**Kick-off: illumination and sort head for a jet-in-air cell sorter**

A start-up is building a cell sorter. It needs the first heads in research users' hands soon, then 60 a year. It already has the console, the lasers and a laser-safe safety cabinet. We supply the head: it brings laser light onto a saline jet, collects what the cells send back, and steers charged drops into tubes or a microplate.

- **Jet:** 70 µm orifice, sheath at up to 7 bar, tilt of 2.5° each way.
- **Light in:** two fibres with FC plugs, and one open beam up to 3 mm wide. Each beam, and the jet, needs 1.5 mm of adjustment in three directions. Fingertips set it to 10 µm against a 10 N pull, and it holds without power.
- **Light out:** forward scatter, side scatter and 14 colours.
- **Sorting:** four 5 ml tubes, or two of 15 or 50 ml, at any sheath pressure. Also any well of a 96-well plate (ANSI/SLAS 1, 0.2 kg filled), crossing its 99 mm of columns in 1.5 s. The console charges drops with up to 250 V each way.
- **Watching:** the operator must see where the jet breaks into drops, from 6 to 18 mm below the orifice.
- **Cleaning:** the aligned optics must come clear of the wet chamber and go back within 2 mm.
- **Spills:** with its drain blocked, the head holds a stray jet for one minute. Electrics stay dry.
- **Safety:** opening any guard stops the motors and removes dangerous voltage.
- **Supply:** 24 V, 40 W, from the console.
- **Place:** a bench with M6 holes on a 25 mm grid. Room is 850 mm wide, 1,000 deep with any door shut, and 550 high. Total mass is at most 50 kg, in lifts of no more than 35 kg.

# The design

**What has to meet at the jet**

Everything aims at one point on a thread of saline 70 µm thick. Three laser beams, a scatter detector and a collecting objective must each find it. Ten micrometres is a seventh of the jet, so that tolerance drives the optics. Drops then fall past high voltage into labware, so a wet space, a live space and a precise space share one column.

I could fix the optics and move only the jet. That aligns one beam and leaves the other two where machining put them. So each beam and the scatter detector get three slides of their own, and so does the nozzle: five stacks, fifteen slides. Motors on all of them would add fifteen drives for a job done by hand at the start of a run. I buy stainless ball slides with 16 mm of travel and micrometers of 0.5 mm pitch. Ten micrometres is then 7° of thimble, and so fine a thread locks itself. I allow 30 N for the return spring and add the brief's 10 N. At 10% thread efficiency that takes 40 × 0.5 / (2π × 0.1) = 32 N·mm, or 5 N at the 12.5 mm knurl.

**Keeping the slides dry**

Stacks on the chamber floor would have short, stiff optics, but their balls and threads would stand in saline mist. I put them on a deck 280 mm above the bench and hang the optics through a bay in it, on uprights that reach 128 mm from foot to optical axis. The weight then pulls along the bar.

The deck is 6061, 10 mm thick. A hand resting with 20 N at the bay's edge acts 60 mm from the wall, on a strip at least 78 mm wide. It bends that edge by 20 × 60³ / (3 × 69,000 × 6,500) = 0.003 mm. A 5 mm deck would give eight times that and spoil the setting.

Each carrier plate has two seats. On one the upright hangs and aims at the jet. On the other it stands above the deck, clear of the wet, for cleaning; I draw the head in that state. One dowel and two screws hold it on either seat. The screw farther from the dowel has a close hole of 3.2 mm. Its play of 0.1 mm, 21 mm from the dowel, lets the optical axis swing 0.5 mm to either side, which the micrometer takes out.

The front right fibre faces the scatter detector across the jet. Both fibres plug into FC receptacles, as asked. The other two beams come in from the rear at 22.5°. The open one enters through a tube on the right wall, and its path is nowhere narrower than 5.1 mm. That passes 3 mm of beam with the stack 0.75 mm off centre.

**Nozzle and objective**

The nozzle hangs from a plate that tilts on a ball. Two adjusters of 0.25 mm pitch stand 38 mm from the pivot, so 3° takes 2 mm, or eight turns. Cap, body and tip nut are turned from PPSU. At 7 bar the 14 mm seal pushes with 0.7 × 154 = 108 N, which an M20 thread carries easily.

The objective works at 15 mm. It sits in a brass sleeve that slides in a fixed mount, pushed by a screw 46 mm off its axis because the light leaves through the middle. A guide 28 mm long jams at that offset once friction passes 28 / (2 × 46) = 0.30. Dry metal can exceed that, so the sleeve runs on optical grease, which must be kept up.

A small camera rides on two dowels in front of the jet, moved 6 mm up or down by a knob on the front box.

**Fifteen tubes without loading the head**

Fourteen colours and side scatter need fifteen photomultipliers. Hung on the head with their filter blocks, they would add about 17 kg to one lift. I give them their own blocks on eight legs with levelling feet, joined to the head by two relay tubes in line. The price is that they must be levelled to it at installation. Three pinholes and a prism stack send each laser's light to its own bank. Filters and mirrors sit in 43 printed ABS holders and blanks, pegged so that they go in one way only.

**Landing the drops**

The deflection plates are stainless 316, 5.5 mm apart. At 5 kV each way the field is 10 / 5.5 = 1.8 kV/mm, against about 3 for dry air. Saline mist lowers that, so whether they hold 5 kV without arcing is to be tested before release; if they arc, the gap must grow. Below a knee they open to 16 mm to let the streams spread. An acetal frame carries them, and they unplug to the front for cleaning.

An XY table under the jet would get wet. Instead an arm reaches through a slot in a splash screen, with its drives behind. Across, it needs 99 mm. Fore and aft it needs 121.5 mm, from the last row of wells to parked behind the screen. Both axes have 130.

At 99 mm/s a lead of 8 mm turns at 742 rpm; a 2 mm lead would need 2,970, too fast for a small stepper. A NEMA 17 motor gives about 0.2 N·m there, so 2π × 0.2 × 0.4 / 0.008 = 63 N. Moving the upper axis with tray and filled plate, under 2 kg, at 2 m/s² takes less than 4 N. The filled plate and the tray's head weigh about 2 N each, so they put 4 N × 127 mm = 0.5 N·m on the upper guide, little for a rail 24 mm wide.

**Making sixty a year, soon**

No tooling pays at this number or arrives in time. Plates, brackets and blocks are milled from 6061 and painted or anodised, flat covers are cut from sheet, and round parts are turned. Door and motor shroud are folded from 5052. This asks for inside corners that a cutter can reach and for flat parts that serve on both sides.

**Assembly, leads and service**

Driver board, high-voltage module and arm go on the base plate first. The chamber is built on dowels between its walls and lowered over them. Then come the deflection plates, deck, stacks, optics, nozzle and light shields, and last the detector blocks. The arm's two moving leads roll in a loop between clamps. High-voltage leads pass the screen and rear wall in grommets. The front shields come out with one screw each, past the aligned optics. With the screen's cover off, the arm comes out at the front.

**Check against the brief**

- Beam adjustment: met. Inward there is 4 mm before an upright meets a light shield. The two left optics have 1.9 mm between them, and 0.75 mm off centre in every direction uses 0.75 × (1 + 0.92 + 0.38) = 1.7 of it.
- Jet adjustment and tilt: met, with 8 mm of slide each way for the 0.75 needed, and 3° for 2.5°.
- Setting to 10 µm: met by the thread. Stiffness of a whole stack under the hand is to be tested.
- Channels: met, with fifteen tubes and a forward-scatter photodiode.
- 7 bar: to be tested. The sum above covers only the cap's thread, not the glued needle, the potting and the other seals.
- Two-way sorting: to be tested.
- Four-way sorting: missed at the top pressure. I estimate 1.15 pC to reach the outer tube at 4 bar. The charge needed rises with the pressure, to 2.0 pC at 7 bar, which is more than I expect from the console's 250 V pulse. Before release for four-way sorting at full pressure, the chamber must be made taller and the deflection plates longer; until then four-way runs must stay at or below 4 bar, and whether 250 V gives a drop enough charge even there is to be measured.
- Plate: every well reached; 99 mm in about 1.05 s, of 1.5 allowed. Met.
- Drop view: 5 to 21 mm below the orifice, where 6 to 18 is asked. Met.
- Optics back in place: 3.4 mm holes would let them return up to 2.1 mm off with full 3 mm screws, from one side of the screw play to the other. The 3.2 mm hole at the screw farther from the dowel leaves 2 × 0.1 × 111 / 21 = 1.1 mm. An M3 thread may be as thin as 2.87 mm, which makes it 0.33 × 111 / 21 = 1.74 mm, and 0.03 mm of dowel play adds 0.03 × 90 / 21 = 0.13 mm. That makes 1.9 mm, and a hole drilled 0.03 mm over size takes it past 2 mm. So each upright needs a second dowel near that screw, which isn't in the model yet, and the return must be measured on the first uprights. The scatter detector and the open beam's housing, 115 and 106 mm long on their uprights, don't pass level through the 78 mm between the bay's edge and the nozzle. Whether they can be tipped through or must come off first is to be tested.
- Stray jet: 37 m/s through 70 µm is 8.6 ml a minute. The recess holds 25 ml, and about 10 with a rack in it; its gutter takes another 6. Met.
- Dry electrics: to be tested, as the tray's slot stays open to mist.
- Guards: door, both front shields and the rear hatch cut motors and high voltage. Without a switch of its own, the hatch would open on live boards and motors. That switch hangs under the motor shroud's roof and its magnet sits on the hatch, so lifting off the shroud opens it too. The drop charge of up to 250 V comes straight from the console, and the head has no switch for it. There the target is missed until the console switches it off itself whenever a guard opens, which the start-up has to confirm before any head reaches a user. The slots where the optics pass the shields are open, so the cabinet must remain the outer laser guard.
- Power: detectors, cameras, lamp and high voltage take about 11 W, which leaves 14 W for each motor. To be measured.
- Bench holes: 275 × 300 mm, on the grid. Met.
- Size: 730 × 895 × 476 mm with the uprights parked and raised, in a room of 850 × 1,000 × 550. Met. The door needs about 240 mm more in front as it swings.
- Mass: about 45 kg against 50, in lifts of 28 and 17 against 35. Met by estimate.

The taller chamber and the longer deflection plates are not yet in the model. How much each must grow, within the 550 - 476 = 74 mm of height that are left, has still to be worked out.

design.py (build123d, millimetres) builds the pieces and their assembly, and ends with product, the parts list, where each made piece names the folder of its shop programs. Its other words: bodies: what moves as one, the first standing still; joins: how the copies of a body hold; joints: a tree, each at 0 in the pose drawn; stops: copies that meet at the end of a range; loops: pins that close a linkage; couples: gears, screws, belts and cables; followers: pushed along until they touch; springs: their two ends; cables: drawn only; order: each copy with the way it comes from, and how far; show: about six seconds of the product at work; beside: lies by the product; part_of: the larger machine; yearly: how many are made in a year; spec: the ratings, loads, sizes and flows of such a product; drives: what moves each axis; tools: tool points with their payload. Part 1 of 6:

FILE: design.py
"""Illumination and sort head of a jet-in-air cell sorter, with its detector banks and plate arm."""

from itertools import pairwise, product as combinations
from math import asin, cos, degrees, radians, sin, sqrt, tan
from types import SimpleNamespace as Sizes

from build123d import *


# ---------------------------------------------------------------- screws (ISO 261, 273, 4762, 7380, 7045)
PITCH = {2: 0.4, 3: 0.5, 4: 0.7, 5: 0.8, 6: 1, 10: 1.5}
CLEARANCE = {2: 2.4, 3: 3.4, 4: 4.5, 5: 5.5, 6: 6.6}
COUNTERBORE = {2: 4.3, 3: 6, 4: 7.5, 5: 9.5, 6: 11}
CAP_HEAD = {2: (3.8, 1.5), 3: (5.5, 2.5), 4: (7, 3), 5: (8.5, 4), 6: (10, 5)}  # head, key
BUTTON_HEAD = {3: (5.7, 1.65, 2), 4: (7.6, 2.2, 2.5), 5: (9.5, 2.75, 3)}  # head, height, key
PAN_HEAD = {2: (4, 1.6), 3: (5.6, 2.4)}  # head, height
RUN_ON = {"through": 0, "flat": 1.6, "blind": 3}  # pitches of core hole under a thread
LEAD_IN = 0.4
EDGE_BREAK = 0.5  # on upright corners that a hand meets
PRESS = 0.02  # holes for dowels and bushes are reamed this much under size
SLIP = 0.03  # and those that go over a dowel, this much over
DOWEL = Sizes(d=4, length=16, hole=9, short=10)  # they locate the frame's plates on each other

# ---------------------------------------------------------------- datums
JET_Y, BEAM_Z = 52, 234  # where the lasers cross the jet
SKEW = 22.5  # of the rear optical paths
DECK_Z = 280

# ---------------------------------------------------------------- frame
BASE = Sizes(half=166, depth=380, t=10, recess_half=54, recess_y=(4, 82.2), recess_corner=4.2, recess_sink=3, bench_x=137.5, bench_y=(60, 360))  # bench holes: M6 on a 25 grid
GUTTER = Sizes(x=(-44, 146), width=6.2, floor=3.2, bore=3, thread=5)  # the recess holds 25 ml of a stray jet, and this leads it to the console's vacuum
DECK = Sizes(half=168, depth=224, t=10, corner=8, bay_half=94, bay_depth=105, bay_knee=78, tongue_half=36, tongue_step=5, tongue_reach=17, rear_screw_x=54.5, spare_hole=(-41, 109))
WALL = Sizes(t=12, depth=222, x=160, foot_y=(24, 111, 198), head_y=(8.5, 214), foot_dowel_y=(72, 160), head_dowel_y=36, height=DECK_Z - DECK.t - BASE.t, port=30,
             vent=(16, 37), vent_d=16, vent_pitch=1.5, drains=((56, 22), (31, 22)), drain_d=8, knob_z=232, notch=(4, 224, 232, 249))
P_CLIP = Sizes(y=190, z=150, cable=10, t=2, width=12, screw=13)  # holds the signal loom
REAR_WALL = Sizes(t=12, y=216, foot=126, screw_z=(146, 250), dowel_z=(164, 232), cable_holes=((-69, 258), (40, 160), (-40, 160)), cable_d=14)
INSIDE = WALL.x - WALL.t / 2  # half the width between the walls
FLOOR = Sizes(front=22, z=208, t=12, screw_y=(27, 170), dowel_y=(82, 195), drop_hole=26,
              pocket_from=34, pocket_half=20, pocket_depth=8.5)  # a pocket along each optical path lets the hanging optics come down
SCREEN = Sizes(y=91.5, t=3, groove=(3.5, 2), play=0.3, window_half=138, window_z=(16, 126.5), hose_x=144, hole=9)  # keeps spray and spills from plate arm and electrics
SCREEN_COVER = Sizes(half=152, top=100, screw_x=145, screw_z=(28, 88), knob=(10, 5))  # leaves a slot for the tray; taken off, it lets the plate arm out at the front
STREAM_VIEW = Sizes(z=146, lamp_x=-24, thread=8, pitch=0.5, nose=5, body=(12, 14))  # camera and lamp look through the insulator at the streams and the catcher's mouth
SEAL = Sizes(foot=(8, 1.5), lip=(0.8, 6), lean=45, bent=0.5)  # closes the gap over the door's tongue
SILL = Sizes(front=14, size=16, screw_x=100, screw_y=26)
STRIP = Sizes(t=2, z=226, height=8, screw_x=(-132, -54, 54, 132))
PANEL = Sizes(front=12, z=236, height=32, flange=18, t=3, play=0.2)
PANEL_TOP = PANEL.z + PANEL.height
CLIP = Sizes(z=241, t=3, leg=8, leg_height=40, tab=17, tab_height=18, tab_screw=11, leg_screw=(4, 14), spare_hole=(13.5, 6))
SHIELD = Sizes(t=3, front=30, half=68, shoulder_y=62, rear_half=48, rear=132, hole_half=20.5, hole_y=(36, 82), hole_corner=16, screw_x=33.5, screw_y=36, panel_screw_y=20, seam=0.2,
               way_out=(8.5, 21, 17),  # one screw holds each front half, which comes up, forward and sideways between nozzle and hung uprights
               rear_screws=(30, 127))  # the part behind the shoulders stays on the objective's mount
CLEAT = Sizes(width=10, length=25, t=5)
INTERLOCK = Sizes(size=(23, 14, 6), x=50.5, screw_pitch=14, magnet=(6, 3), magnet_y=35, lead=2.5, lead_x=146)  # a switch under each cleat, a magnet under each front shield
BOX = Sizes(x=(-48, 38), front=-8, z=226, corner=2, shoulder=5, bevel=2, plate_x=-58, ear_z=235, plate_t=1.5, room_x=(-26, 19.5), room_z=(235, 265), wall=2,
            screws=((-31, 260), (8, 230)), knob=(23, 251), button=(-17, 252), lamp=(-22.5, 261), test_hole=(-14, 261), grommet=(9, 2), grommet_hole=12.5, loom_z=255, camera_lead=(-20, 241))
CAMERA = Sizes(d=8, y=(26, 36), z=223, travel=6, lead=1.5, lead_y=28, notch=(5, 24))  # sees 4 mm of the jet, anywhere from 5 to 21 under the tip
CAMERA_SLIDE = Sizes(half=7, end=27.5, front=18.5, leg_y=30.5, foot=5, guides=((11, 23), 26), guide_length=35, play=0.05, slot=(8, 3.5))
CRANK = Sizes(d=20, t=3, throw=7, shaft=5, play=0.04, pin=(3, 6), pin_out=3.5, knob=(14, 9), knob_bore=7, lock=3.5)  # the knob on the front box raises the camera
KNOB_WASHER = Sizes(d=10, bore=5.3, t=0.25, free=0.8, gap=0.5)  # pressed flatter before the knob is locked, it brakes with 0.02 N m
LEAD_GROMMET = Sizes(hole=6, bore=3, d=9, lip=1, room=10)  # for the drop camera's lead
STROBE = Sizes(half=14, y=(64, 69), t=5, z=222.5, screw_x=11, bar=(5, 2.5, 16))  # a light bar behind the jet, as high as the camera's travel
DOOR = Sizes(t=3, bend=3, top=207, bottom=8, nose_y=-39, lean=20, gap=0.6, tongue_half=150, tongue_y=26, window_half=146, window_rim=17, window_corner=6,
             pull=(97, -13), pull_hole=(80, 26), pane_t=3, pane_lap=6, hinge_z=(75, 165), swing=90)  # its corners are open seams, not welded and dressed
HINGE = Sizes(offset=4, leaf=22, t=2, height=40, knuckle=7, pin=3, screw=(15, 12))
CATCH = Sizes(size=(10, 16, 30), x=158.5, z=110, gap=0.5, screw_pitch=18, magnet=(6, 3))  # two magnets pull with 5 N
PULL = Sizes(flange=(90, 35, 2), depth=18, wall=1.5)
SWITCH = Sizes(size=(18, 22, 32), y=13, z=188, screw_pitch=20, magnet=(10, 3))

# ---------------------------------------------------------------- beam ports
PORT = Sizes(d=47.9, length=14, bore=41, seat=44, spigot=10, press=0.05, lock=8)  # leaves the hanging scatter detector its travel, and its lead a way back
COVER = Sizes(d=54, bore=48, length=92, end=6, edge=6)
FLANGE = Sizes(size=(73, 65), t=6, corner=4, screws=(28, 24))
FLANGE_Y = JET_Y + (BASE.half + FLANGE.t) * tan(radians(SKEW))
LEFT_TUBE = Sizes(d=35, wall=2, length=114)
RIGHT_TUBE = Sizes(d=40, wall=2, length=214)
COLLAR = Sizes(d=80, start=78, face_t=12, face_bore=40, t=20, bore=35.2, ring_t=13, screw_r=32, screw_angles=(65, 185, 305), spanner_angles=(5, 125, 245))

# ---------------------------------------------------------------- micrometer stacks; x points at the jet, z starts on the deck
SLIDE = Sizes(length=56, width=50, height=14, travel=8, rail_top=10, floor=4, channel=13, axis_z=7, gap=0.3, end_block=6, post=(-13, -8), post_half=4,
              seat=3.5, through=(9, 18), corners=18, centre=10, ball=3, balls=5, ball_pitch=5, spring_end=25, thread=5.5,
              rim_screws=((-21, -7, 7, 21), 23), end_screws=(25.5, (-20, -12.5, 12.5, 20)))
SLIDE_SPRING = Sizes(d=5.5, wire=0.7, free=54)
MICROMETER = Sizes(pitch=0.5, nose=8, spindle=5, collar=(12, 5), sleeve=(8.5, 24), thimble=11, skirt=14, length=45, knurl=12.5, flutes=16, ticks=25)
ADAPTER = Sizes(size=(74, 44), t=5, screws=((-32.5, 32.5), (-15, 15)), centre=0)
NOZZLE_ADAPTER = Sizes(size=(74, 76), t=5, screws=((-8, 36), (-33, 33)), centre=4)
BRACKET = Sizes(back=-25, face=30, width=50, height=52, base=6, wall=7, rib=16, corner=5, root=3.2)
BRACKET_Z = ADAPTER.t + 2 * SLIDE.height
LIFT_Z = BRACKET_Z + SLIDE.length / 2  # middle of the upright slide
LIFT_FACE = BRACKET.face + SLIDE.height
CARRIER = Sizes(width=44, height=46, t=5, rise=3, dowel_in=4)
UPRIGHT = Sizes(t=10, width=18, foot=46, axis=128, bevel=5, bevel_end=102, screws=(5, 38), dowel=17, sink=4.5, close_hole=3.2,
                head=18, shoulder=17, nose=40, nose_width=12, under=8, blend=6, beam=5.1, lens=(8.1, 2.5), stem_depth=13, stem_lock=3.5, clip_screw=35, plate_screw=6.8)
UPRIGHT_X = LIFT_FACE + CARRIER.t
STACKS = {  # middle on the deck, heading, side of the Y micrometer
    "front left": ((-131, 36), 0, -1), "front right": ((131, 36), 180, 1),
    "rear left": ((-120, 111), -SKEW, 1), "rear right": ((120, 111), 180 + SKEW, -1),
    "nozzle": ((0, 147), -90, -1)}

# ---------------------------------------------------------------- optics on the uprights
STEM = Sizes(d=10, pitch=0.75, length=23, bore=5.1, in_block=5, gaps={"front right": 5, "rear left": 12}, in_housing=10)
FIBRE = Sizes(size=19, t=8, corner=2, cover_t=2, screws=6.8, nut_room=11)
RECEPTACLE = Sizes(thread=8, pitch=0.75, length=5, shank=(5, 12), ferrule=(2.5, 7), mouth=(6.2, 2), key=2.1, lens=(4, 2.5))  # FC receptacle, IEC 61754-13; its lens makes a beam of 1.3
LENS_CLIP = Sizes(t=0.6, bend=0.6, width=9, leg=8.5, window=6.5)
NOSE_PLATE = Sizes(t=1, size=(12, 20))
HOUSING = Sizes(length=61, corner=2, bore=12.5, bore_depth=44, slot=(3.4, 8, 55), slot_end=7, cap_t=4, cell=(12.4, 14), cell_bore=5.1, cell_at=9)
TUBE_HEAD = Sizes(width=25, height=(-16, 10), crown=4, t=8, thread=16, pitch=0.75, screws=(8.5, -11.5), block_t=15, nose=(20, 17), flats=19, bore=11, lens=(12.5, 3))
LENS_TUBE = Sizes(d=20.5, length=25, bell=23, bell_length=15, bore=12.5, thread_length=7)
FILTER_RING = Sizes(d=28, length=6, step=26, step_length=5, tail=5)
FIELD_STOP = Sizes(d=1.5, t=1, bore=10, glass=(12.5, 2), seat=2.5)  # in the filter ring, where the scatter lens images the jet
SCATTER_BAR = Sizes(length=11, bore=10.5, window=10, width=4)  # the laser's beam is 1.2 high here
DETECTOR_CAN = Sizes(d=24, length=24)

# ---------------------------------------------------------------- nozzle bracket and gimbal
ARM = Sizes(t=7, width=50, top=31, corner=6, foot=(-45, -33), reach=25, sweep=17)  # heights from the middle of its slide
GIMBAL = Sizes(half=25, frame_t=10, bar=12, rear=26, sweep=15, gap=3, plate_t=7, corner=3, arm=19, tilt=3, ball=6, seat=5.2, spring_at=(-8, 20), spring_hole=5.5,
               pin=2, pin_sink=2.5, bush=8, nozzle_screw=7, spigot=12, stop_pin=(19, 2), stop_hole=3.2)
ADJUSTER = Sizes(d=6, pitch=0.25, tip=5, collar=(14, 4), knob=(12, 11), neck=5, flutes=14)
HARD_SEAT = Sizes(d=8, t=4, play=0.05, vee=4.4)  # the adjusters' tips turn on a 90 degree vee and a flat, bonded flush into the gimbal plate
GIMBAL_SPRING = Sizes(d=4.8, wire=0.8)  # two pull with 18 N each
GIMBAL_Z = LIFT_Z + ARM.foot[1] - GIMBAL.frame_t

# ---------------------------------------------------------------- nozzle, heights down from the gimbal plate
CAP = Sizes(d=32, height=10, thread=20, pitch=0.75, neck=15, spigot=3, room=11, ceiling=1.5, seal=(14, 2.75), port_z=5, turned=-45, port_thread=7, purge_angle=180,
            lead_angle=-55, lead_hole=1.6, electrode_z=7, needle=1.65)
NOZZLE = Sizes(flange=(18.5, 1.5), neck=14, cone_end=38, thread=12, pitch=0.75, thread_end=44, end=46, throat=5, taper=15, recess=(6, 6), gland=(8.35, 1.9), ring=5.5)  # the gland squeezes the ring by 20% onto the tip
UNION_NUT = Sizes(d=24, top=10.5, end=18.5)
TIP_NUT = Sizes(d=15, top=39, thread_end=45, end=48.5, hole=5, chamfer=2.5)
TIP = Sizes(shoulder=46.2, end=52, orifice=0.5)  # the 70 micrometre orifice is drawn at 0.5
PIEZO = Sizes(d=10, bore=4, t=2)
NEEDLE = Sizes(end=38, bore=0.5, hub=(6, 6), port=(3.5, 4.5), pitch=0.635)  # 1/16 inch tube; a 6-40 port takes the sample nut
FITTING = Sizes(thread=6.35, pitch=0.907, bore=1.6, line=1.6)  # 1/4-28 flat-bottom port, 1/16 inch line

# ---------------------------------------------------------------- collection optics and sort chamber
MOUNT = Sizes(half=42, y=(118, 146), bore=24, foot_x=26, dowel=(36, 124))
SLEEVE = Sizes(front=112, collar=(26, 4), tail=21.5, play=0.03, end=172, rms=20.32, rms_pitch=0.706, bore=16, focus=2)  # RMS objective thread
LUG = Sizes(t=8, x=(-14, 51), z=(221, 251), guide_x=22, guide_slot=(6.5, 4.05), spring_x=34, spring_seat=(6, 3), pad_x=46)  # keeps the sleeve from turning, so that the bar stays level
FOCUS_SPRING = Sizes(d=5.5, wire=0.7, free=32, fitted=22)
OBJECTIVE = Sizes(d=22, length=45, nose=(11, 6.5), cone=14, window=9, thread=4.5)
BAR = Sizes(d=16, face=12.5, taper=2.5, length=6.8, play=0.05, t=0.8, width=1.6, corner=0.8, lock=4.6)  # a cap on the objective's nose
RELAY = Sizes(d=25, wall=1.5, y=(166, 330), length=64, play=0.25)  # two tubes, with the collar between them
RELAY_COLLAR = Sizes(half=27, t=54, well_y=248, screws=((-21.5, 16), (21.5, -16)), sink=26, lock_in=4.5, pick_off=135)
VIEWER = Sizes(thread=12, pitch=0.5, body=(20, 9), lens=9)  # board camera that sees the pinhole strip in the pick-off plate
INSULATOR = Sizes(half=60, y=(71, 85), foot=126.5, post=12, bars=(140, 196), arm=(168, 181), pad=(18, 152), pad_y=65, slit=8, corner=5.2, screw_x=21, drain_z=134, lead_hole=4.2)
DEFLECTOR = Sizes(width=26, z=(146, 202), knee=176, knee_round=30, gap=5.5, mouth=16, back=13.5, plug_x=9.5, plug_z=(174.5, 158.5), corner=2,
                  edge=1.5)  # at 5 kV each way and 4 bar, a drop of 1.15 pC lands 17 off the jet, in the outer 5 ml tube
PLUG = Sizes(d=4, length=10, stud=6, socket=(6, 12), cup=(3, 4))  # the plates pull off to the front, for cleaning
CATCHER = Sizes(d=3, wall=0.3, mouth_z=143, bend=6, end_y=102)
RACK = Sizes(width=2 * BASE.recess_half - 0.4, y=(33, 82), height=40, corner=8, floor=3, web=0.8, pins=(40, 70), pin_out=3, pin_hole=(4.2, 4), stowed=((197, 140), (197, 250), (252, 250)))
RACKS = {"Rack for 5 ml": (12.2, 10, 4, 3), "Rack for 15 ml": (17.5, 6, 2, 0), "Rack for 50 ml": (30, 9, 2, 0)}  # hole, seat, count, stagger; the first takes 1.5 ml tubes too

# ---------------------------------------------------------------- plate arm, two like axes along their own x
AXIS = Sizes(half=104, width=44, t=8, travel=65, height=26, wall=8, foot_y=9, hold_x=(-80, -15, 15), lead=8, y=204, parked=-50)
RAIL = Sizes(length=180, width=24, height=8.5, pitch=40, holes=5, seat=4)  # MGW12 guide
BLOCK = Sizes(length=46, width=40, under=3.4, top=14, screws=(7.5, 14))
SADDLE = Sizes(half=22, width=40, height=24, floor=3, room=12, corner=4.2, wall=8, screws=(17, 15), nut_screw=8)
STEPPER = Sizes(size=42.3, length=34, pilot=22, screws=15.5, rotor=25, encoder=(30, 12), cover_hole=9, screw=8, nut=(22, 3.5), nut_body=(10.2, 8))  # NEMA 17
SENSOR = Sizes(d=5, pitch=0.5, length=24, x=85, gap=1, nut=(8, 2.5))  # looks at the saddle's side, at the motor's end
SENSOR_TAB = Sizes(x=78, height=22, t=3, screw_z=7)
BUFFER = Sizes(d=8, length=8, stud=5, y=16)  # meets the saddle 1 past each end of its travel
LEAD_CLAMP = Sizes(size=(22, 10, 7), x=60, y=221, loop_y=165, leads={"X motor": (5, 6), "X home": (3, -6)})  # each lead's diameter and place; they roll between two clamps
END_BEARING = Sizes(bore=6, inner=8.2, d=13, width=5, press=0.01, over=11)  # 686
TRAY = Sizes(t=8, reach=127, size=(140, 98), nest=(128.2, 85.9, 3), relief=(7, 1.5), edge=0.8)  # ANSI/SLAS 1 microplate
MICROPLATE = Sizes(size=(127.76, 85.48, 14.35), pitch=9, well=6.6)
SHROUD = Sizes(t=1.5, bend=1.5, front=223, top=125, foot=1, screw_y=(240, 360), gland=(338, 60), gland_d=16, grommets=((-90, 340), (75, 340), (-50, 312)))
HATCH = Sizes(t=3, screw_x=(-120, 0, 120), switch=(-54, 367.5), nut=(5.5, 1.8), magnet_z=119)  # the switch hangs under the shroud's roof, its magnet is on the hatch: taking off either opens it
GROMMET = Sizes(hole=22, bore=18, d=27, lip=1.5)
DRIVER = Sizes(size=(100, 80), centre=(-80, 329), screws=(45, 35), stand=8)
DRIVER_PLUGS = {"console": (-43, 9), "X motor": (-25, -15), "Y motor": (0, -15), "X home": (18, -15), "Y home": (30, -15),
                "drop camera": (-35.5, 33), "pinhole camera": (-25, 33), "door": (-15, 33), "deflection": (-1, 33), "strobe": (11.5, 33), "preamplifier": (20, 33), "front box": (32, 33),
                "left shield": (-36.5, -27), "right shield": (-27, -27), "hatch": (-8, 24), "stream camera": (42, -15), "stream lamp": (42, -24)}
HIGH_VOLTAGE = Sizes(size=(56, 38, 24), centre=(80, 340), flange=(76, 2), screw_x=33, bond_x=135)
BOARD_T = 1.6

# ---------------------------------------------------------------- detector banks; a bank's x runs outward along its first row
BANK_Z = 208
CENTRE = Sizes(half=79, y=(322, 450), nose_y=490, port_y=350, room=(32, 336, 420), ledge=(24, 12), legs=(55, 434), board_y=374, hood_screw=(38, 8), plugs=(67, 360), plug_hole=(5, 6))
COLLIMATOR = Sizes(d=18, t=3, seat=(18.25, 4), bore=16, off_axis=3)  # those at the sides stand toward their pinhole, and bend its light back to the axis
BANK = Sizes(height=60, neck=34, neck_half=28, end=221, side=42, rows=65, stations=(62, 123, 184), well=32, depth=48, light=20, slot=(32, 11), slot_in=9.5, entrance=32,
             tie=(12, 19), leg=(153.5, 28), pocket=(78, 200, 26, 50), spare_holes=(23, (27, 52)), spot=(22, 0.5), dimple=(6, 20))
SEAM = Sizes(size=(12, 56), t=1.5, screw=(4, 24))  # covers the joint between centre block and bank
SOCKET = Sizes(half=27, flange=7, stand_off=30, d=44, height=62, bore=32.25, floor=6, screws=(21.5, (14, 46)), blend=7.5, lock_z=50,
               waist_notch=((7, 15), 6), rim_gap=18, rim_notch=(34, 17.5, 4))
PMT = Sizes(d=32, length=120, cap=4, lead=8)
LEG = Sizes(d=20, sole=28, stud=10, stud_length=13, thread=26)
FOOT = Sizes(flange=(31.8, 5), neck=(20, 10), hexagon=(16, 6), top=48, nut=(16, 5))  # levels by 5 each way; a clamping fork for 1.25 inch pedestals holds its flange to the bench's grid
DICHROIC = Sizes(cap=(38, 4), plug=31.4, tab=(28, 6, 16), glass=(25, 2), window=21, ear=(24, 8), pegs=((20.5, 4), (-20.5, 3)))  # each peg's place and hole
PEG = Sizes(length=3, play=0.3)  # unlike pegs let a holder go in one way only
HOLDER = Sizes(blade=(31.4, 10.4), bevel=3.8, shoulder=(46, 16, 4), handle=(34, 18), finger=(22, 6), pegs=((19.5, 3),), blank=8)  # the shoulder laps its slot all round
HOOD = Sizes(half=39, shoulder_half=47, front=310, shoulder_y=366, rear=432, t=8, shoulder_t=3, foot=210, edge=1.5)
PINHOLE = Sizes(half=14, y=(339, 374), wall=5, height=26, window=11, screw_x=9, foot_y=366, hole=0.8, spacing=4, t=0.3, prism=(10, 16))
PREAMP = Sizes(size=(130, 84), screws=(60, 37), stand=8, channels=12, pitch=9.2, row=31, power=(-55, 0))
PORTS = {  # the seven ports of a bank: row, station (None at the far end)
    "A2": (0, 1), "A3": (0, 2), "A end": (0, None), "B1": (1, 0), "B2": (1, 1), "B3": (1, 2), "B end": (1, None)}
BANKS = {  # mouth, heading, hand, ports that carry a tube
    "left": ((-CENTRE.half, CENTRE.port_y), 180, -1, ("A2", "A3", "B end", "B2", "B3")),
    "right": ((CENTRE.half, CENTRE.port_y), 0, 1, ("A2", "A3", "A end", "B end", "B1", "B2")),
    "rear": ((0, CENTRE.nose_y), 90, 1, ("A2", "A end", "B end", "B1"))}
BLACK_FILTERS = (("left", "A3"), ("left", "B2"), ("left", "B3"), ("rear", "B1"), ("left", "entrance"), ("right", "entrance"))
SIDE_SCATTER = {  # the right bank lets its 488 nm in, and the mirror before port B1 passes 5% of it to that tube
    ("right", "entrance"): "Cross-talk filter", ("right", BANK.stations[0], BANK.rows): "Scatter splitter", ("right", "B1"): "Side scatter filter"}

PROBE = Sizes(d=28, length=52, near=(60, 31, 281.7), heading=30, tilt=10, plug=(14, 26))
CONSOLE_PLUG = Sizes(d=22, length=45)
SIGNAL_PLUG = Sizes(d=28, length=50, x=-181)  # a larger shell, so that neither plug fits the other's socket
TIE = Sizes(width=2.5, t=1, head=4.5, z=283)
LOOM = Sizes(d=(6.5, 4), x=(2.2, -3.2))  # two leads side by side, from the middle of the box grommet
COIL = Sizes(d=9, radius=98, centre=(46, 103), x=(-200, -278), turns=7)

UP, DOWN, LEFT, RIGHT, FRONT, BACK = (0, 0, 1), (0, 0, -1), (-1, 0, 0), (1, 0, 0), (0, -1, 0), (0, 1, 0)
CUT = Mode.SUBTRACT
STANDING, HANGING = (Align.CENTER, Align.CENTER, Align.MIN), (Align.CENTER, Align.CENTER, Align.MAX)


# ================================================================ features
def both(half, about=0):
    return about - half, about + half


def on(out, x, y, z):
    """Places on a face that looks along out; a coordinate may be a tuple, for a pattern."""
    spread = [v if isinstance(v, (tuple, list)) else (v,) for v in (x, y, z)]
    return [Location(Plane(origin=point, z_dir=out)) for point in combinations(*spread)]


def sunk(places, depth):
    return [place * Pos(0, 0, -depth) for place in places]


def opposite(places):
    """The same places, on the face that lies against theirs."""
    return [place * Rot(180, 0, 0) for place in places]


def slab(x, y, z, corner=0, along=Axis.Z, mode=Mode.ADD):
    """A block between two values of each coordinate, with its edges along one axis rounded."""
    (x0, x1), (y0, y1), (z0, z1) = sorted(x), sorted(y), sorted(z)
    block = Solid.make_box(x1 - x0, y1 - y0, z1 - z0, Plane((x0, y0, z0)))
    add(block.fillet(corner, block.edges().filter_by(along)) if corner else block, mode=mode)


def prism(points, plane, span, mode=Mode.ADD):
    """An outline of (a, b) or (a, b, radius) corners, extruded between two offsets of its plane."""
    with BuildSketch(plane.offset(span[0])) as outline:
        Polygon(*[point[:2] for point in points], align=None)
        for a, b, radius in (point for point in points if len(point) == 3):
            fillet(outline.vertices().sort_by_distance((a, b, 0))[0], radius)
    extrude(outline.sketch, amount=span[1] - span[0], dir=plane.z_dir, mode=mode)


def rod(places, d, span, mode=Mode.ADD):
    with Locations([place * Pos(0, 0, min(span)) for place in places]):
        Cylinder(d / 2, abs(span[1] - span[0]), align=STANDING, mode=mode)


def turned(outside, inside=None):
    """A body about z from its outside and its bore, each a list of (diameter, z) with z rising."""
    inside = inside or [(0, outside[0][1]), (0, outside[-1][1])]
    with BuildSketch(Plane.XZ) as section:
        Polygon(*[(d / 2, z) for d, z in outside + inside[::-1]], align=None)
    revolve(section.sketch, Axis.Z)


def barrel(d, z0, z1, edge=LEAD_IN):
    """A length of a turned outline, chamfered at both ends; a negative edge opens a bore's mouths."""
    return [(d - 2 * edge, z0), (d, z0 + abs(edge)), (d, z1 - abs(edge)), (d - 2 * edge, z1)]


def drill(places, d, depth, end="through"):
    """Holes that go "through" or end "flat" or "blind", in the drill's point; fits are "reamed" through, blind for a "dowel", or "bored"."""
    rod(places, d, (-depth, 0), CUT)
    if end in ("blind", "dowel"):
        with Locations(sunk(places, depth)):
            Cone(0, d / 2, 0.3 * d, align=HANGING, mode=CUT)


def tap(places, d, depth, end="blind", pitch=None):
    """Tapped holes, with the core hole that runs on under the thread."""
    pitch = pitch or PITCH[d]
    rod(places, d, (-depth, 0), CUT)
    if RUN_ON[end]:
        rod(places, round((d - pitch) * 20) / 20, (-depth - RUN_ON[end] * pitch, 0), CUT)


def lead_in(places, d):
    """The chamfer at the mouth of a bore that takes another piece."""
    with Locations(places):
        Cone(d / 2 - LEAD_IN, d / 2 + LEAD_IN, 2 * LEAD_IN, align=HANGING, mode=CUT)


def counterbore(places, thread, through, sink):
    drill(places, COUNTERBORE[thread], sink, "flat")
    drill(places, CLEARANCE[thread], through)


def dowel_holes(places, fit, through=None):
    drill(places, DOWEL.d + fit, through or DOWEL.hole, "reamed" if through else "dowel")


def flutes(d, span, count, width=0.6):
    """A straight knurl or a ring of scale ticks."""
    with Locations((0, 0, span[0])), PolarLocations(d / 2, count):
        Box(width, width, span[1] - span[0], rotation=(0, 0, 45), align=STANDING, mode=CUT)


ORIGIN = [Location()]
ALONG_X = on(RIGHT, 0, 0, 0)
SIDE_VIEW, FRONT_VIEW = Plane.YZ, Plane.XZ  # (y, z) along +x; (x, z) along -y


# ================================================================ frame
def stack_place(name):
    (x, y), heading, _ = STACKS[name]
    return Pos(x, y, DECK_Z) * Rot(0, 0, heading)


def adapter_screws(name):
    adapter = NOZZLE_ADAPTER if name == "nozzle" else ADAPTER
    return [stack_place(name) * place for place in on(UP, *adapter.screws, 0)]


def deck_screws(z):
    return on(UP, both(WALL.x), WALL.head_y, z) + on(UP, both(DECK.rear_screw_x), REAR_WALL.y, z)


def wall_screws(side):
    """Through a side wall into the rear wall and the chamber floor."""
    out = (side, 0, 0)
    return on(out, side * BASE.half, REAR_WALL.y, REAR_WALL.screw_z) + on(out, side * BASE.half, FLOOR.screw_y, FLOOR.z + FLOOR.t / 2)


def foot_dowels(side):
    return on(DOWN, side * WALL.x, WALL.foot_dowel_y, BASE.t)


def head_dowels(side):
    return on(UP, side * WALL.x, WALL.head_dowel_y, DECK_Z - DECK.t)


def floor_dowels(side):
    return on((side, 0, 0), side * INSIDE, FLOOR.dowel_y, FLOOR.z + FLOOR.t / 2)


def rear_wall_dowels(side):
    return on((side, 0, 0), side * INSIDE, REAR_WALL.y, REAR_WALL.dowel_z)


def flange_screws(side):
    return on((side, 0, 0), side * BASE.half, both(FLANGE.screws[0], FLANGE_Y), both(FLANGE.screws[1], BEAM_Z))


def hinge_screws(leaf):
    """On the wall (leaf 1) or on the door (leaf -1)."""
    return [place for z in DOOR.hinge_z for place in on(LEFT, -BASE.half, leaf * HINGE.screw[0], both(HINGE.screw[1], z))]


def clip_screws(side):
    return on((-side, 0, 0), side * INSIDE, PANEL.front - CLIP.leg_screw[0], both(CLIP.leg_screw[1], CLIP.z))


def ring_of(radius, angles, z):
    return [place for a in angles for place in on(UP, radius * cos(radians(a)), radius * sin(radians(a)), z)]


PORT_PLACE = Location(Plane((-BASE.half, JET_Y, BEAM_Z), x_dir=DOWN, z_dir=LEFT))
Y_AXIS_PLACE = Pos(0, AXIS.y, BASE.t) * Rot(0, 0, 90)
DRIVER_FEET = (both(DRIVER.screws[0], DRIVER.centre[0]), both(DRIVER.screws[1], DRIVER.centre[1]))
BED_HOLD, BED_MIDDLE = ((x, both(SADDLE.screws[0])) for x in (AXIS.hold_x[::2], AXIS.hold_x[1:]))
SUPPLY_FEET = on(UP, both(HIGH_VOLTAGE.screw_x, HIGH_VOLTAGE.centre[0]), HIGH_VOLTAGE.centre[1], BASE.t)
BOND = on(UP, HIGH_VOLTAGE.bond_x, HIGH_VOLTAGE.centre[1], BASE.t)  # ties the frame to the high voltage's return
HATCH_SCREWS = on(BACK, HATCH.screw_x, BASE.depth, BASE.t / 2)
RACK_PINS = on(UP, both(RACK.pins[0]), RACK.pins[1], BASE.t - BASE.recess_sink)
FIXED_CLAMP = on(UP, LEAD_CLAMP.x, LEAD_CLAMP.y, BASE.t)
SCREEN_GROOVE = (SCREEN.y - SCREEN.groove[0], SCREEN.y)
GUTTER_Y = (BASE.recess_y[1] - GUTTER.width, BASE.recess_y[1])
SPILL_PORT = on(RIGHT, BASE.half, sum(GUTTER_Y) / 2, BASE.t / 2)
SCREEN_HALF, SCREEN_FOOT = INSIDE + SCREEN.groove[1] - SCREEN.play, BASE.t - SCREEN.groove[1]


def make_base_plate():
    with BuildPart() as plate:
        slab(both(BASE.half), (0, BASE.depth), (0, BASE.t))
        slab(both(BASE.recess_half), BASE.recess_y, (BASE.t - BASE.recess_sink, BASE.t + 1), corner=BASE.recess_corner, mode=CUT)  # a rack slides to its end, and drops on two pins
        slab(GUTTER.x, GUTTER_Y, (GUTTER.floor, BASE.t + 1), corner=3.05, mode=CUT)
        drill(SPILL_PORT, GUTTER.bore, BASE.half - GUTTER.x[1] + 1)
        tap(SPILL_PORT, GUTTER.thread, 6.5)
        slab(both(SCREEN_HALF + 2), SCREEN_GROOVE, (SCREEN_FOOT, BASE.t + 1), corner=1.6, mode=CUT)
        counterbore(on(UP, both(BASE.bench_x), BASE.bench_y, BASE.t), 6, BASE.t, 6.5)
        counterbore(on(DOWN, both(WALL.x), WALL.foot_y, 0), 5, BASE.t, 5.5)
        dowel_holes(RACK_PINS, -PRESS, BASE.t - BASE.recess_sink)
        tap([Y_AXIS_PLACE * place for place in on(UP, *BED_HOLD, 0)], 3, 6.5)
        tap(on(UP, *DRIVER_FEET, BASE.t) + SUPPLY_FEET + BOND + FIXED_CLAMP + HATCH_SCREWS, 3, 6.5)
        for side in both(1):
            dowel_holes(opposite(foot_dowels(side)), SLIP, BASE.t)
            tap(on((side, 0, 0), side * BASE.half, SHROUD.screw_y, BASE.t / 2), 3, 6)
    return plate.part


def side_wall(side):
    top, outer, out = BASE.t + WALL.height, side * BASE.half, (side, 0, 0)
    slab((side * INSIDE, outer), (0, WALL.depth), (BASE.t, top))
    slab(both(SCREEN.groove[1], side * INSIDE), SCREEN_GROOVE, (0, FLOOR.z + 2), corner=1.6, along=Axis.X, mode=CUT)
    dowel_holes(foot_dowels(side) + head_dowels(side), -PRESS)
    dowel_holes(opposite(floor_dowels(side) + rear_wall_dowels(side)), SLIP)
    tap(on(DOWN, side * WALL.x, WALL.foot_y, BASE.t), 5, 13)
    tap(on(UP, side * WALL.x, WALL.head_y, top), 6, 10)
    counterbore(wall_screws(side), 4, WALL.t, 5)
    drill(on(out, outer, FLANGE_Y - (FLANGE.t + WALL.t / 2) * tan(radians(SKEW)), BEAM_Z + 2), WALL.port, WALL.t)
    tap(flange_screws(side), 4, 7.5)
    tap(clip_screws(side), 3, 6)


P_CLIP_SCREW = on(LEFT, -BASE.half, P_CLIP.y, P_CLIP.z + P_CLIP.screw)
VENT = on(LEFT, -BASE.half, *WALL.vent)


def make_left_wall():
    with BuildPart() as wall:
        side_wall(-1)
        drill([PORT_PLACE], PORT.seat, WALL.t + 0.5, "bored")
        lead_in([PORT_PLACE], PORT.seat)
        tap(P_CLIP_SCREW, 4, 7.5)
        tap(hinge_screws(1), 3, 6)
        tap(VENT, WALL.vent_d, WALL.t, "through", pitch=WALL.vent_pitch)  # aerosol suction
        tap(on(FRONT, -WALL.x - 2, 0, WALL.knob_z), 3, 6)
    return wall.part


SWITCH_SCREWS = on(RIGHT, BASE.half, SWITCH.y, both(SWITCH.screw_pitch / 2, SWITCH.z))
DRAINS = [place for y, z in WALL.drains for place in on(LEFT, INSIDE, y, z)]


def make_right_wall():
    depth, start, low, high = WALL.notch
    with BuildPart() as wall:
        side_wall(1)
        prism([(-depth, 2 * start - low), (depth, low, 5.2), (depth, high, 5.2), (-depth, high)], SIDE_VIEW, (INSIDE, BASE.half), CUT)
        tap(SWITCH_SCREWS, 3, 6)
        drill(on(FRONT, CATCH.x, 0, CATCH.z), CATCH.magnet[0] + 0.1, CATCH.magnet[1], "blind")
        tap(DRAINS, WALL.drain_d, WALL.t, "through", pitch=1)
    return wall.part


REAR_FACE = REAR_WALL.y + REAR_WALL.t / 2
COLLAR_SCREWS = [place for x, z in RELAY_COLLAR.screws for place in on(BACK, x, REAR_FACE, BEAM_Z + z)]
FOCUS_BUSH = on(BACK, LUG.pad_x, REAR_FACE, BEAM_Z)


def make_rear_wall():
    top = DECK_Z - DECK.t
    with BuildPart() as wall:
        slab(both(INSIDE), both(REAR_WALL.t / 2, REAR_WALL.y), (REAR_WALL.foot, top))
        drill(on(BACK, 0, REAR_FACE, BEAM_Z), RELAY.d + 0.5, REAR_WALL.t)
        lead_in(on(BACK, 0, REAR_FACE, BEAM_Z), RELAY.d + 0.5)
        for x, z in REAR_WALL.cable_holes:
            drill(on(BACK, x, REAR_FACE, z), REAR_WALL.cable_d, REAR_WALL.t)
        drill(FOCUS_BUSH, GIMBAL.bush - PRESS, REAR_WALL.t, "reamed")
        lead_in(FOCUS_BUSH, GIMBAL.bush)
        tap(COLLAR_SCREWS, 4, REAR_WALL.t, "through")
        tap(on(UP, both(DECK.rear_screw_x), REAR_WALL.y, top), 6, 10)
        for side in both(1):
            tap(on((side, 0, 0), side * INSIDE, REAR_WALL.y, REAR_WALL.screw_z), 4, 11)
            dowel_holes(rear_wall_dowels(side), -PRESS)
    return wall.part


FLOOR_TOP = FLOOR.z + FLOOR.t
SILL_SCREWS = on(UP, both(SILL.screw_x), SILL.screw_y, FLOOR_TOP + SILL.size)
MOUNT_SCREWS = on(DOWN, both(MOUNT.foot_x), sum(MOUNT.y) / 2, FLOOR.z)
INSULATOR_SCREWS = on(UP, both(INSULATOR.screw_x), sum(INSULATOR.y) / 2, FLOOR_TOP)
MOUNT_DOWELS = on(DOWN, both(MOUNT.dowel[0]), MOUNT.dowel[1], FLOOR_TOP)
STROBE_SCREWS = on(UP, both(STROBE.screw_x), sum(STROBE.y) / 2, FLOOR_TOP + STROBE.t)


def make_chamber_floor():
    with BuildPart() as floor:
        slab(both(INSIDE), (FLOOR.front, REAR_WALL.y - REAR_WALL.t / 2), (FLOOR.z, FLOOR_TOP))
        with Locations([Pos(0, JET_Y) * Rot(0, 0, heading) for heading in (0, SKEW, 180 - SKEW, 180)]):
            slab((FLOOR.pocket_from, 2 * INSIDE), both(FLOOR.pocket_half), both(FLOOR.pocket_depth, FLOOR_TOP), corner=7.5, mode=CUT)
        slab(both(CAMERA_SLIDE.half + 1), (CAMERA.notch[1], JET_Y), both(FLOOR.pocket_depth, FLOOR_TOP), corner=7.5, mode=CUT)  # the drop camera comes down into it
        drill(on(UP, 0, JET_Y, FLOOR_TOP), FLOOR.drop_hole, FLOOR.t)
        counterbore(INSULATOR_SCREWS, 4, FLOOR.t, 4)
        drill(opposite(sunk(MOUNT_SCREWS, FLOOR.t)), CLEARANCE[4], FLOOR.t)
        dowel_holes(opposite(MOUNT_DOWELS), SLIP, FLOOR.t)
        tap(sunk(SILL_SCREWS, SILL.size), 3, FLOOR.t, "through")
        tap(sunk(STROBE_SCREWS, STROBE.t), 2, 5)
        for side in both(1):
            tap(on((side, 0, 0), side * INSIDE, FLOOR.screw_y, FLOOR.z + FLOOR.t / 2), 4, 11)
            dowel_holes(floor_dowels(side), -PRESS)
    return floor.part


SCREEN_FRONT = SCREEN.y - SCREEN.t
SCREEN_HOLES = on(BACK, both(DEFLECTOR.plug_x), SCREEN.y, DEFLECTOR.plug_z[0]) + on(BACK, SCREEN.hose_x, SCREEN.y, INSULATOR.drain_z)
STREAM_CAMERA, STREAM_LAMP = (on(BACK, x, SCREEN.y, STREAM_VIEW.z) for x in (0, STREAM_VIEW.lamp_x))
COVER_SCREWS = on(FRONT, both(SCREEN_COVER.screw_x), SCREEN_FRONT - SCREEN.t, SCREEN_COVER.screw_z)


def make_splash_screen():
    """Stands in the grooves of base and walls, sealed with silicone; the tray comes through the top of its window."""
    with BuildPart() as screen:
        slab(both(SCREEN_HALF), (SCREEN_FRONT, SCREEN.y), (SCREEN_FOOT, FLOOR.z - SCREEN.play))
        slab(both(SCREEN.window_half), both(2 * SCREEN.t, SCREEN.y), SCREEN.window_z, corner=2, along=Axis.Y, mode=CUT)
        drill(SCREEN_HOLES, SCREEN.hole, SCREEN.t)
        drill(on(BACK, 0, SCREEN.y, INSULATOR.drain_z), CATCHER.d + 0.4, SCREEN.t)
        tap(STREAM_CAMERA + STREAM_LAMP, STREAM_VIEW.thread, SCREEN.t, "through", STREAM_VIEW.pitch)
        tap(sunk(COVER_SCREWS, SCREEN.t), 3, SCREEN.t, "through")
    return screen.part


def make_screen_cover():
    with BuildPart() as cover:
        slab(both(SCREEN_COVER.half), (SCREEN_FRONT - SCREEN.t, SCREEN_FRONT), (BASE.t + SCREEN.play, SCREEN_COVER.top), corner=2, along=Axis.Y)
        drill(COVER_SCREWS, CLEARANCE[3], SCREEN.t)
    return cover.part


def make_deck():
    bay_corner = DECK.bay_half - (DECK.bay_depth - DECK.bay_knee) * tan(radians(SKEW))
    tongue_tip = DECK.tongue_half - (DECK.tongue_reach - DECK.tongue_step)
    right = [(tongue_tip, DECK.bay_depth - DECK.tongue_reach), (DECK.tongue_half, DECK.bay_depth - DECK.tongue_step), (DECK.tongue_half, DECK.bay_depth, 3.2),
             (bay_corner, DECK.bay_depth, 4), (DECK.bay_half, DECK.bay_knee, 8), (DECK.bay_half, 0, EDGE_BREAK), (DECK.half, 0, DECK.corner), (DECK.half, DECK.depth, DECK.corner)]
    with BuildPart() as deck:
        prism(right + [(-x, *rest) for x, *rest in right[::-1]], Plane.XY, (DECK_Z - DECK.t, DECK_Z))
        counterbore(deck_screws(DECK_Z), 6, DECK.t, 6)
        dowel_holes(sunk(head_dowels(-1) + head_dowels(1), -DECK.t), SLIP, DECK.t)
        tap([place for name in STACKS for place in adapter_screws(name)] + on(UP, *DECK.spare_hole, DECK_Z), 3, 6)
    return deck.part


STRIP_SCREWS = on(FRONT, STRIP.screw_x, PANEL.front, STRIP.z + STRIP.height / 2)
BOX_BACK = PANEL.front - BOX.plate_t
SHIELD_UNDER = PANEL_TOP - SHIELD.t
CAMERA_GUIDES = on(UP, *CAMERA_SLIDE.guides, FLOOR_TOP + SILL.size)


def box_face(x, z, y=BOX.front):
    return on(FRONT, x, y, z)


def make_sill():
    with BuildPart() as sill:
        slab(both(INSIDE - PANEL.play), (SILL.front, SILL.front + SILL.size), (FLOOR_TOP, FLOOR_TOP + SILL.size))
        slab(both(CAMERA.notch[0]), (CAMERA.notch[1], JET_Y), both(2 * SILL.size, FLOOR_TOP), mode=CUT)  # for the drop camera's tail
        drill(SILL_SCREWS, CLEARANCE[3], SILL.size)
        dowel_holes(CAMERA_GUIDES, -PRESS)
        tap(sunk(STRIP_SCREWS, STRIP.t) + box_face(*BOX.screws[1], SILL.front), 3, 7)
    return sill.part


def make_sill_strip():
    with BuildPart() as strip:
        slab(both(INSIDE - PANEL.play), (PANEL.front, SILL.front), (STRIP.z, STRIP.z + STRIP.height))
        drill(STRIP_SCREWS + box_face(*BOX.screws[1], PANEL.front), CLEARANCE[3], STRIP.t)
    return strip.part


TAB_SCREWS = on(FRONT, both(INSIDE - CLIP.tab_screw), PANEL.front, CLIP.z)
PANEL_SCREWS = on(UP, both(SHIELD.screw_x), SHIELD.panel_screw_y, PANEL_TOP)


CAMERA_LEAD_HOLE = box_face(*BOX.camera_lead, PANEL.front)


def make_front_panel():
    with BuildPart() as panel:
        slab(both(INSIDE - PANEL.play), (PANEL.front, PANEL.front + PANEL.t), (PANEL.z, PANEL_TOP))
        slab(both(INSIDE - PANEL.play), (PANEL.front, PANEL.front + PANEL.flange), (PANEL_TOP - PANEL.t, PANEL_TOP))
        drill(PANEL_SCREWS, CLEARANCE[3], PANEL.t)
        tap(TAB_SCREWS + box_face(*BOX.screws[0], PANEL.front), 3, PANEL.t, "through")
        drill(box_face(*BOX.knob, PANEL.front), CLEARANCE[CRANK.shaft], PANEL.t)
        drill(CAMERA_LEAD_HOLE, LEAD_GROMMET.hole, PANEL.t)
    return panel.part


def make_panel_clip():
    """Its origin is the corner between wall and panel; x runs along the panel, y away from it."""
    with BuildPart() as clip:
        slab((0, CLIP.t), (0, CLIP.leg), both(CLIP.leg_height / 2))
        slab((0, CLIP.tab), (0, CLIP.t), both(CLIP.tab_height / 2))
        drill(on(BACK, CLIP.tab_screw, CLIP.t, 0), CLEARANCE[3], CLIP.t)
        drill(on(BACK, CLIP.spare_hole[0], CLIP.t, both(CLIP.spare_hole[1])), 2, CLIP.t)
        drill(on(RIGHT, CLIP.t, CLIP.leg_screw[0], both(CLIP.leg_screw[1])), CLEARANCE[3], CLIP.t)
    return clip.part


CLEAT_Y = both(CLEAT.length / 2, (SHIELD.screw_y + SHIELD.panel_screw_y) / 2)
INTERLOCK_Y = CLEAT_Y[0] + INTERLOCK.size[1] / 2
REAR_SHIELD_SCREWS = on(UP, both(SHIELD.rear_screws[0]), SHIELD.rear_screws[1], PANEL_TOP)


def make_shield_cleat():
    """The right one, with the wing for its switch; the left one is the same piece turned over."""
    (inner, outer), (front, rear) = both(CLEAT.width / 2, SHIELD.screw_x), CLEAT_Y
    wing_x, wing_y = INTERLOCK.x + INTERLOCK.size[0] / 2, front + INTERLOCK.size[1]
    with BuildPart() as cleat:
        prism([(inner, front, 2), (wing_x, front, 2), (wing_x, wing_y, 2), (outer, wing_y, 2), (outer, rear, 2), (inner, rear, 2)], Plane.XY, both(CLEAT.t / 2))
        tap(on(UP, SHIELD.screw_x, (SHIELD.panel_screw_y, SHIELD.screw_y), CLEAT.t / 2), 3, CLEAT.t, "through")
        tap(on(UP, both(INTERLOCK.screw_pitch / 2, INTERLOCK.x), INTERLOCK_Y, CLEAT.t / 2), 3, CLEAT.t, "through")
    return cleat.part


def make_light_shield():
    """The right front half; the left one is the same piece turned over."""
    with BuildPart() as shield:
        slab((SHIELD.seam, SHIELD.half), (SHIELD.front + SHIELD.seam, SHIELD.shoulder_y - SHIELD.seam), both(SHIELD.t / 2))
        slab(both(SHIELD.hole_half), SHIELD.hole_y, both(SHIELD.t), corner=SHIELD.hole_corner, mode=CUT)
        drill(on(UP, SHIELD.screw_x, SHIELD.screw_y, SHIELD.t / 2), CLEARANCE[3], SHIELD.t)
    return shield.part


def make_rear_shield():
    right = [(SHIELD.half, SHIELD.shoulder_y), (SHIELD.rear_half, SHIELD.rear)]
    with BuildPart() as shield:
        prism(right + [(-x, y) for x, y in right[::-1]], Plane.XY, (SHIELD_UNDER, PANEL_TOP))
        slab(both(SHIELD.hole_half), SHIELD.hole_y, both(2 * SHIELD.t, PANEL_TOP), corner=SHIELD.hole_corner, mode=CUT)
        drill(REAR_SHIELD_SCREWS, CLEARANCE[3], SHIELD.t)
    return shield.part


BOX_RIGHT = [(BOX.x[1], BOX.z, BOX.corner), (BOX.x[1], PANEL_TOP - BOX.shoulder), (BOX.x[1] - BOX.shoulder, PANEL_TOP)]

def make_box_plate():
    with BuildPart() as plate:
        prism([(BOX.plate_x, BOX.ear_z, 1), (BOX.x[0], BOX.ear_z, 1), (BOX.x[0], BOX.z, BOX.corner), *BOX_RIGHT, (BOX.plate_x, PANEL_TOP, 1)],
              FRONT_VIEW, (-PANEL.front, -BOX_BACK))
        drill([place for x, z in BOX.screws for place in box_face(x, z, BOX_BACK)], CLEARANCE[3], BOX.plate_t)
        drill(box_face(*BOX.knob, BOX_BACK), CLEARANCE[CRANK.shaft], BOX.plate_t)
        drill(box_face(*BOX.camera_lead, BOX_BACK), LEAD_GROMMET.room, BOX.plate_t)
    return plate.part


def make_front_box():
    depth = BOX_BACK - BOX.front
    with BuildPart() as box:
        prism([(BOX.x[0], BOX.z, BOX.corner), *BOX_RIGHT, (BOX.x[0], PANEL_TOP, BOX.corner)], FRONT_VIEW, (-BOX_BACK, -BOX.front))
        prism([(BOX.front, PANEL_TOP - BOX.bevel), (BOX.front + BOX.bevel, PANEL_TOP), (BOX.front, PANEL_TOP)], SIDE_VIEW, BOX.x, CUT)
        slab(BOX.room_x, (BOX.front + BOX.wall, PANEL.front), BOX.room_z, corner=3.2, along=Axis.Y, mode=CUT)
        counterbore([place for x, z in BOX.screws for place in box_face(x, z)], 3, depth, 3)
        drill(box_face(*BOX.knob), CRANK.shaft, depth, "reamed")
        tap(box_face(*BOX.button), 8, BOX.wall, "through", pitch=0.5)
        drill(box_face(*BOX.lamp) + box_face(*BOX.test_hole), 3.1, BOX.wall)
        drill(on(UP, *BOX.grommet, PANEL_TOP), BOX.grommet_hole, PANEL_TOP - BOX.room_z[1])
    return box.part


CRANK_SWING = degrees(asin(CAMERA.travel / CRANK.throw))
CAMERA_SLIDE_Z = (FLOOR_TOP + SILL.size + CAMERA.travel, PANEL_TOP - PANEL.t - CAMERA.travel)  # the sill and the panel's flange are its stops
CAMERA_LOCK = on(LEFT, -CAMERA_SLIDE.half, (CAMERA_SLIDE.leg_y + CAMERA.y[1]) / 2, CAMERA.z)
CRANK_PIN = on(DOWN, -CRANK.throw, 0, -CRANK.t)


def make_camera_slide():
    """Runs on two dowels in the sill; the crank's pin works in its slot, and its leg hangs behind the sill."""
    (low, high), half, foot, rear = CAMERA_SLIDE_Z, CAMERA_SLIDE.half, CAMERA.z - CAMERA_SLIDE.foot, CAMERA.y[1]
    slot_length, slot_depth = CAMERA_SLIDE.slot
    with BuildPart() as slide:
        prism([(-half, foot, 2), (half, foot, 2), (half, low, 3.2), (CAMERA_SLIDE.end, low), (CAMERA_SLIDE.end, high), (-half, high, 2)], FRONT_VIEW, (-rear, -CAMERA_SLIDE.leg_y))
        slab((half, CAMERA_SLIDE.end), (CAMERA_SLIDE.front, rear), (low, high))
        with BuildSketch(FRONT_VIEW.offset(-CAMERA_SLIDE.front)), Locations((BOX.knob[0] - CRANK.throw * (1 + cos(radians(CRANK_SWING))) / 2, BOX.knob[1])):
            SlotOverall(slot_length, CRANK.pin[0] + CAMERA_SLIDE.play)
        extrude(amount=-slot_depth, mode=CUT)
        drill(on(UP, *CAMERA_SLIDE.guides, high), DOWEL.d + SLIP, high - low, "reamed")
        drill(on(FRONT, 0, CAMERA_SLIDE.leg_y, CAMERA.z), CAMERA.d + CAMERA_SLIDE.play, rear - CAMERA_SLIDE.leg_y)
        tap(CAMERA_LOCK, 3, half - CAMERA.d / 2 + 0.5, "through")
    return slide.part


def make_camera_crank():
    """z runs from the panel's rear face toward the knob."""
    shaft, end = CRANK.shaft - CRANK.play, PANEL.front + PANEL.t - BOX.front + CRANK.knob_bore
    with BuildPart() as crank:
        turned(barrel(CRANK.d, -CRANK.t, 0) + [(shaft, 0)] + barrel(shaft, 0, end)[2:])
        drill(CRANK_PIN, CRANK.pin[0] - PRESS, CRANK.t, "reamed")
    return crank.part


# ================================================================ chamber door
DOOR_SLOPE = (DOOR.top - DOOR.bottom) / cos(radians(DOOR.lean))  # length of the leaning front
DOOR_FOOT_Y = DOOR.nose_y - (DOOR.top - DOOR.bottom) * tan(radians(DOOR.lean))
DOOR_FRONT = Plane((0, DOOR_FOOT_Y, DOOR.bottom), x_dir=RIGHT, z_dir=(0, -cos(radians(DOOR.lean)), sin(radians(DOOR.lean))))  # its y runs up the slope
DOOR_ROUND = DOOR.bend + DOOR.t
DOOR_FLAT = (DOOR_ROUND * tan(radians(90 + DOOR.lean) / 2), DOOR_SLOPE - DOOR_ROUND * tan(radians(90 - DOOR.lean) / 2))  # the front between its bends
DOOR_TOP_START, DOOR_FOOT_START = DOOR.nose_y + DOOR_SLOPE - DOOR_FLAT[1], DOOR_FOOT_Y + DOOR_FLAT[0]  # where top and foot are flat again
DOOR_WINDOW = (DOOR.window_rim + 4, DOOR_SLOPE - DOOR.window_rim)


CATCH_Y = -CATCH.gap - CATCH.size[1] / 2
CATCH_SCREWS = on(RIGHT, BASE.half, CATCH_Y, both(CATCH.screw_pitch / 2, CATCH.z))


def door_outline(inset, rear, radius=None):
    """The door's side view, so much inside its skin."""
    shift = inset / cos(radians(DOOR.lean))
    rise = inset * tan(radians(DOOR.lean))
    bend = (radius,) if radius else ()
    return [(rear, DOOR.bottom + inset), (rear, DOOR.top - inset), (DOOR.nose_y + shift - rise, DOOR.top - inset, *bend), (DOOR_FOOT_Y + shift + rise, DOOR.bottom + inset, *bend)]


def make_door():
    flat, wide = BASE.half - DOOR_ROUND, BASE.half - DOOR.t - DOOR.gap
    with BuildPart() as door:
        prism(door_outline(0, -DOOR.gap, DOOR_ROUND), SIDE_VIEW, both(flat))
        prism(door_outline(DOOR.t, 1, DOOR.bend), SIDE_VIEW, both(flat + 1), CUT)
        slab(both(wide), (DOOR_TOP_START + DOOR.t, -DOOR.gap), (DOOR.top - DOOR.t, DOOR.top))
        slab(both(wide), (DOOR_FOOT_START + DOOR.t, -DOOR.gap), (DOOR.bottom, DOOR.bottom + DOOR.t))
        slab(both(DOOR.tongue_half), (DOOR_TOP_START, DOOR.tongue_y), (DOOR.top - DOOR.t, DOOR.top))
        for side in both(1):
            bend_axis = Plane(DOOR_FRONT.from_local_coords((side * flat, 0, -DOOR_ROUND)), x_dir=RIGHT, z_dir=DOOR_FRONT.y_dir)
            with BuildSketch(bend_axis.offset(DOOR_FLAT[0])):
                Circle(DOOR_ROUND)
                Circle(DOOR.bend, mode=CUT)
                with Locations((side * DOOR_ROUND / 2, -DOOR_ROUND / 2)):
                    Rectangle(DOOR_ROUND, DOOR_ROUND, mode=Mode.INTERSECT)
            extrude(amount=DOOR_FLAT[1] - DOOR_FLAT[0])
            prism(door_cheek(), SIDE_VIEW, sorted((side * (BASE.half - DOOR.t), side * BASE.half)))
        with BuildSketch(DOOR_FRONT), Locations((0, sum(DOOR_WINDOW) / 2)):
            RectangleRounded(2 * DOOR.window_half, DOOR_WINDOW[1] - DOOR_WINDOW[0], DOOR.window_corner)
        extrude(amount=-DOOR.t, mode=CUT)
        slab(both(DOOR.pull_hole[0] / 2, DOOR.pull[0]), both(DOOR.pull_hole[1] / 2, DOOR.pull[1]), both(DOOR.t, DOOR.top), corner=1, mode=CUT)
        tap(hinge_screws(-1), 3, DOOR.t, "through")
        drill(CATCH_SCREWS, CLEARANCE[3], DOOR.t)
    return door.part


def door_cheek():
    """A side flange behind its bend, as (y, z) corners."""
    low, high = (DOOR_FRONT.from_local_coords((0, along, -DOOR_ROUND)) for along in DOOR_FLAT)
    return [(0, DOOR.bottom), (0, DOOR.top), (high.Y, DOOR.top), (high.Y, high.Z), (low.Y, low.Z), (low.Y + DOOR_ROUND, DOOR.bottom)]


def make_catch_block():
    width, depth, height = CATCH.size
    with BuildPart() as block:
        slab((BASE.half - DOOR.t - width, BASE.half - DOOR.t), both(depth / 2, CATCH_Y), both(height / 2, CATCH.z))
        drill(on(BACK, CATCH.x, -CATCH.gap, CATCH.z), CATCH.magnet[0] + 0.1, CATCH.magnet[1], "flat")
        tap(sunk(CATCH_SCREWS, DOOR.t), 3, width, "through")
    return block.part
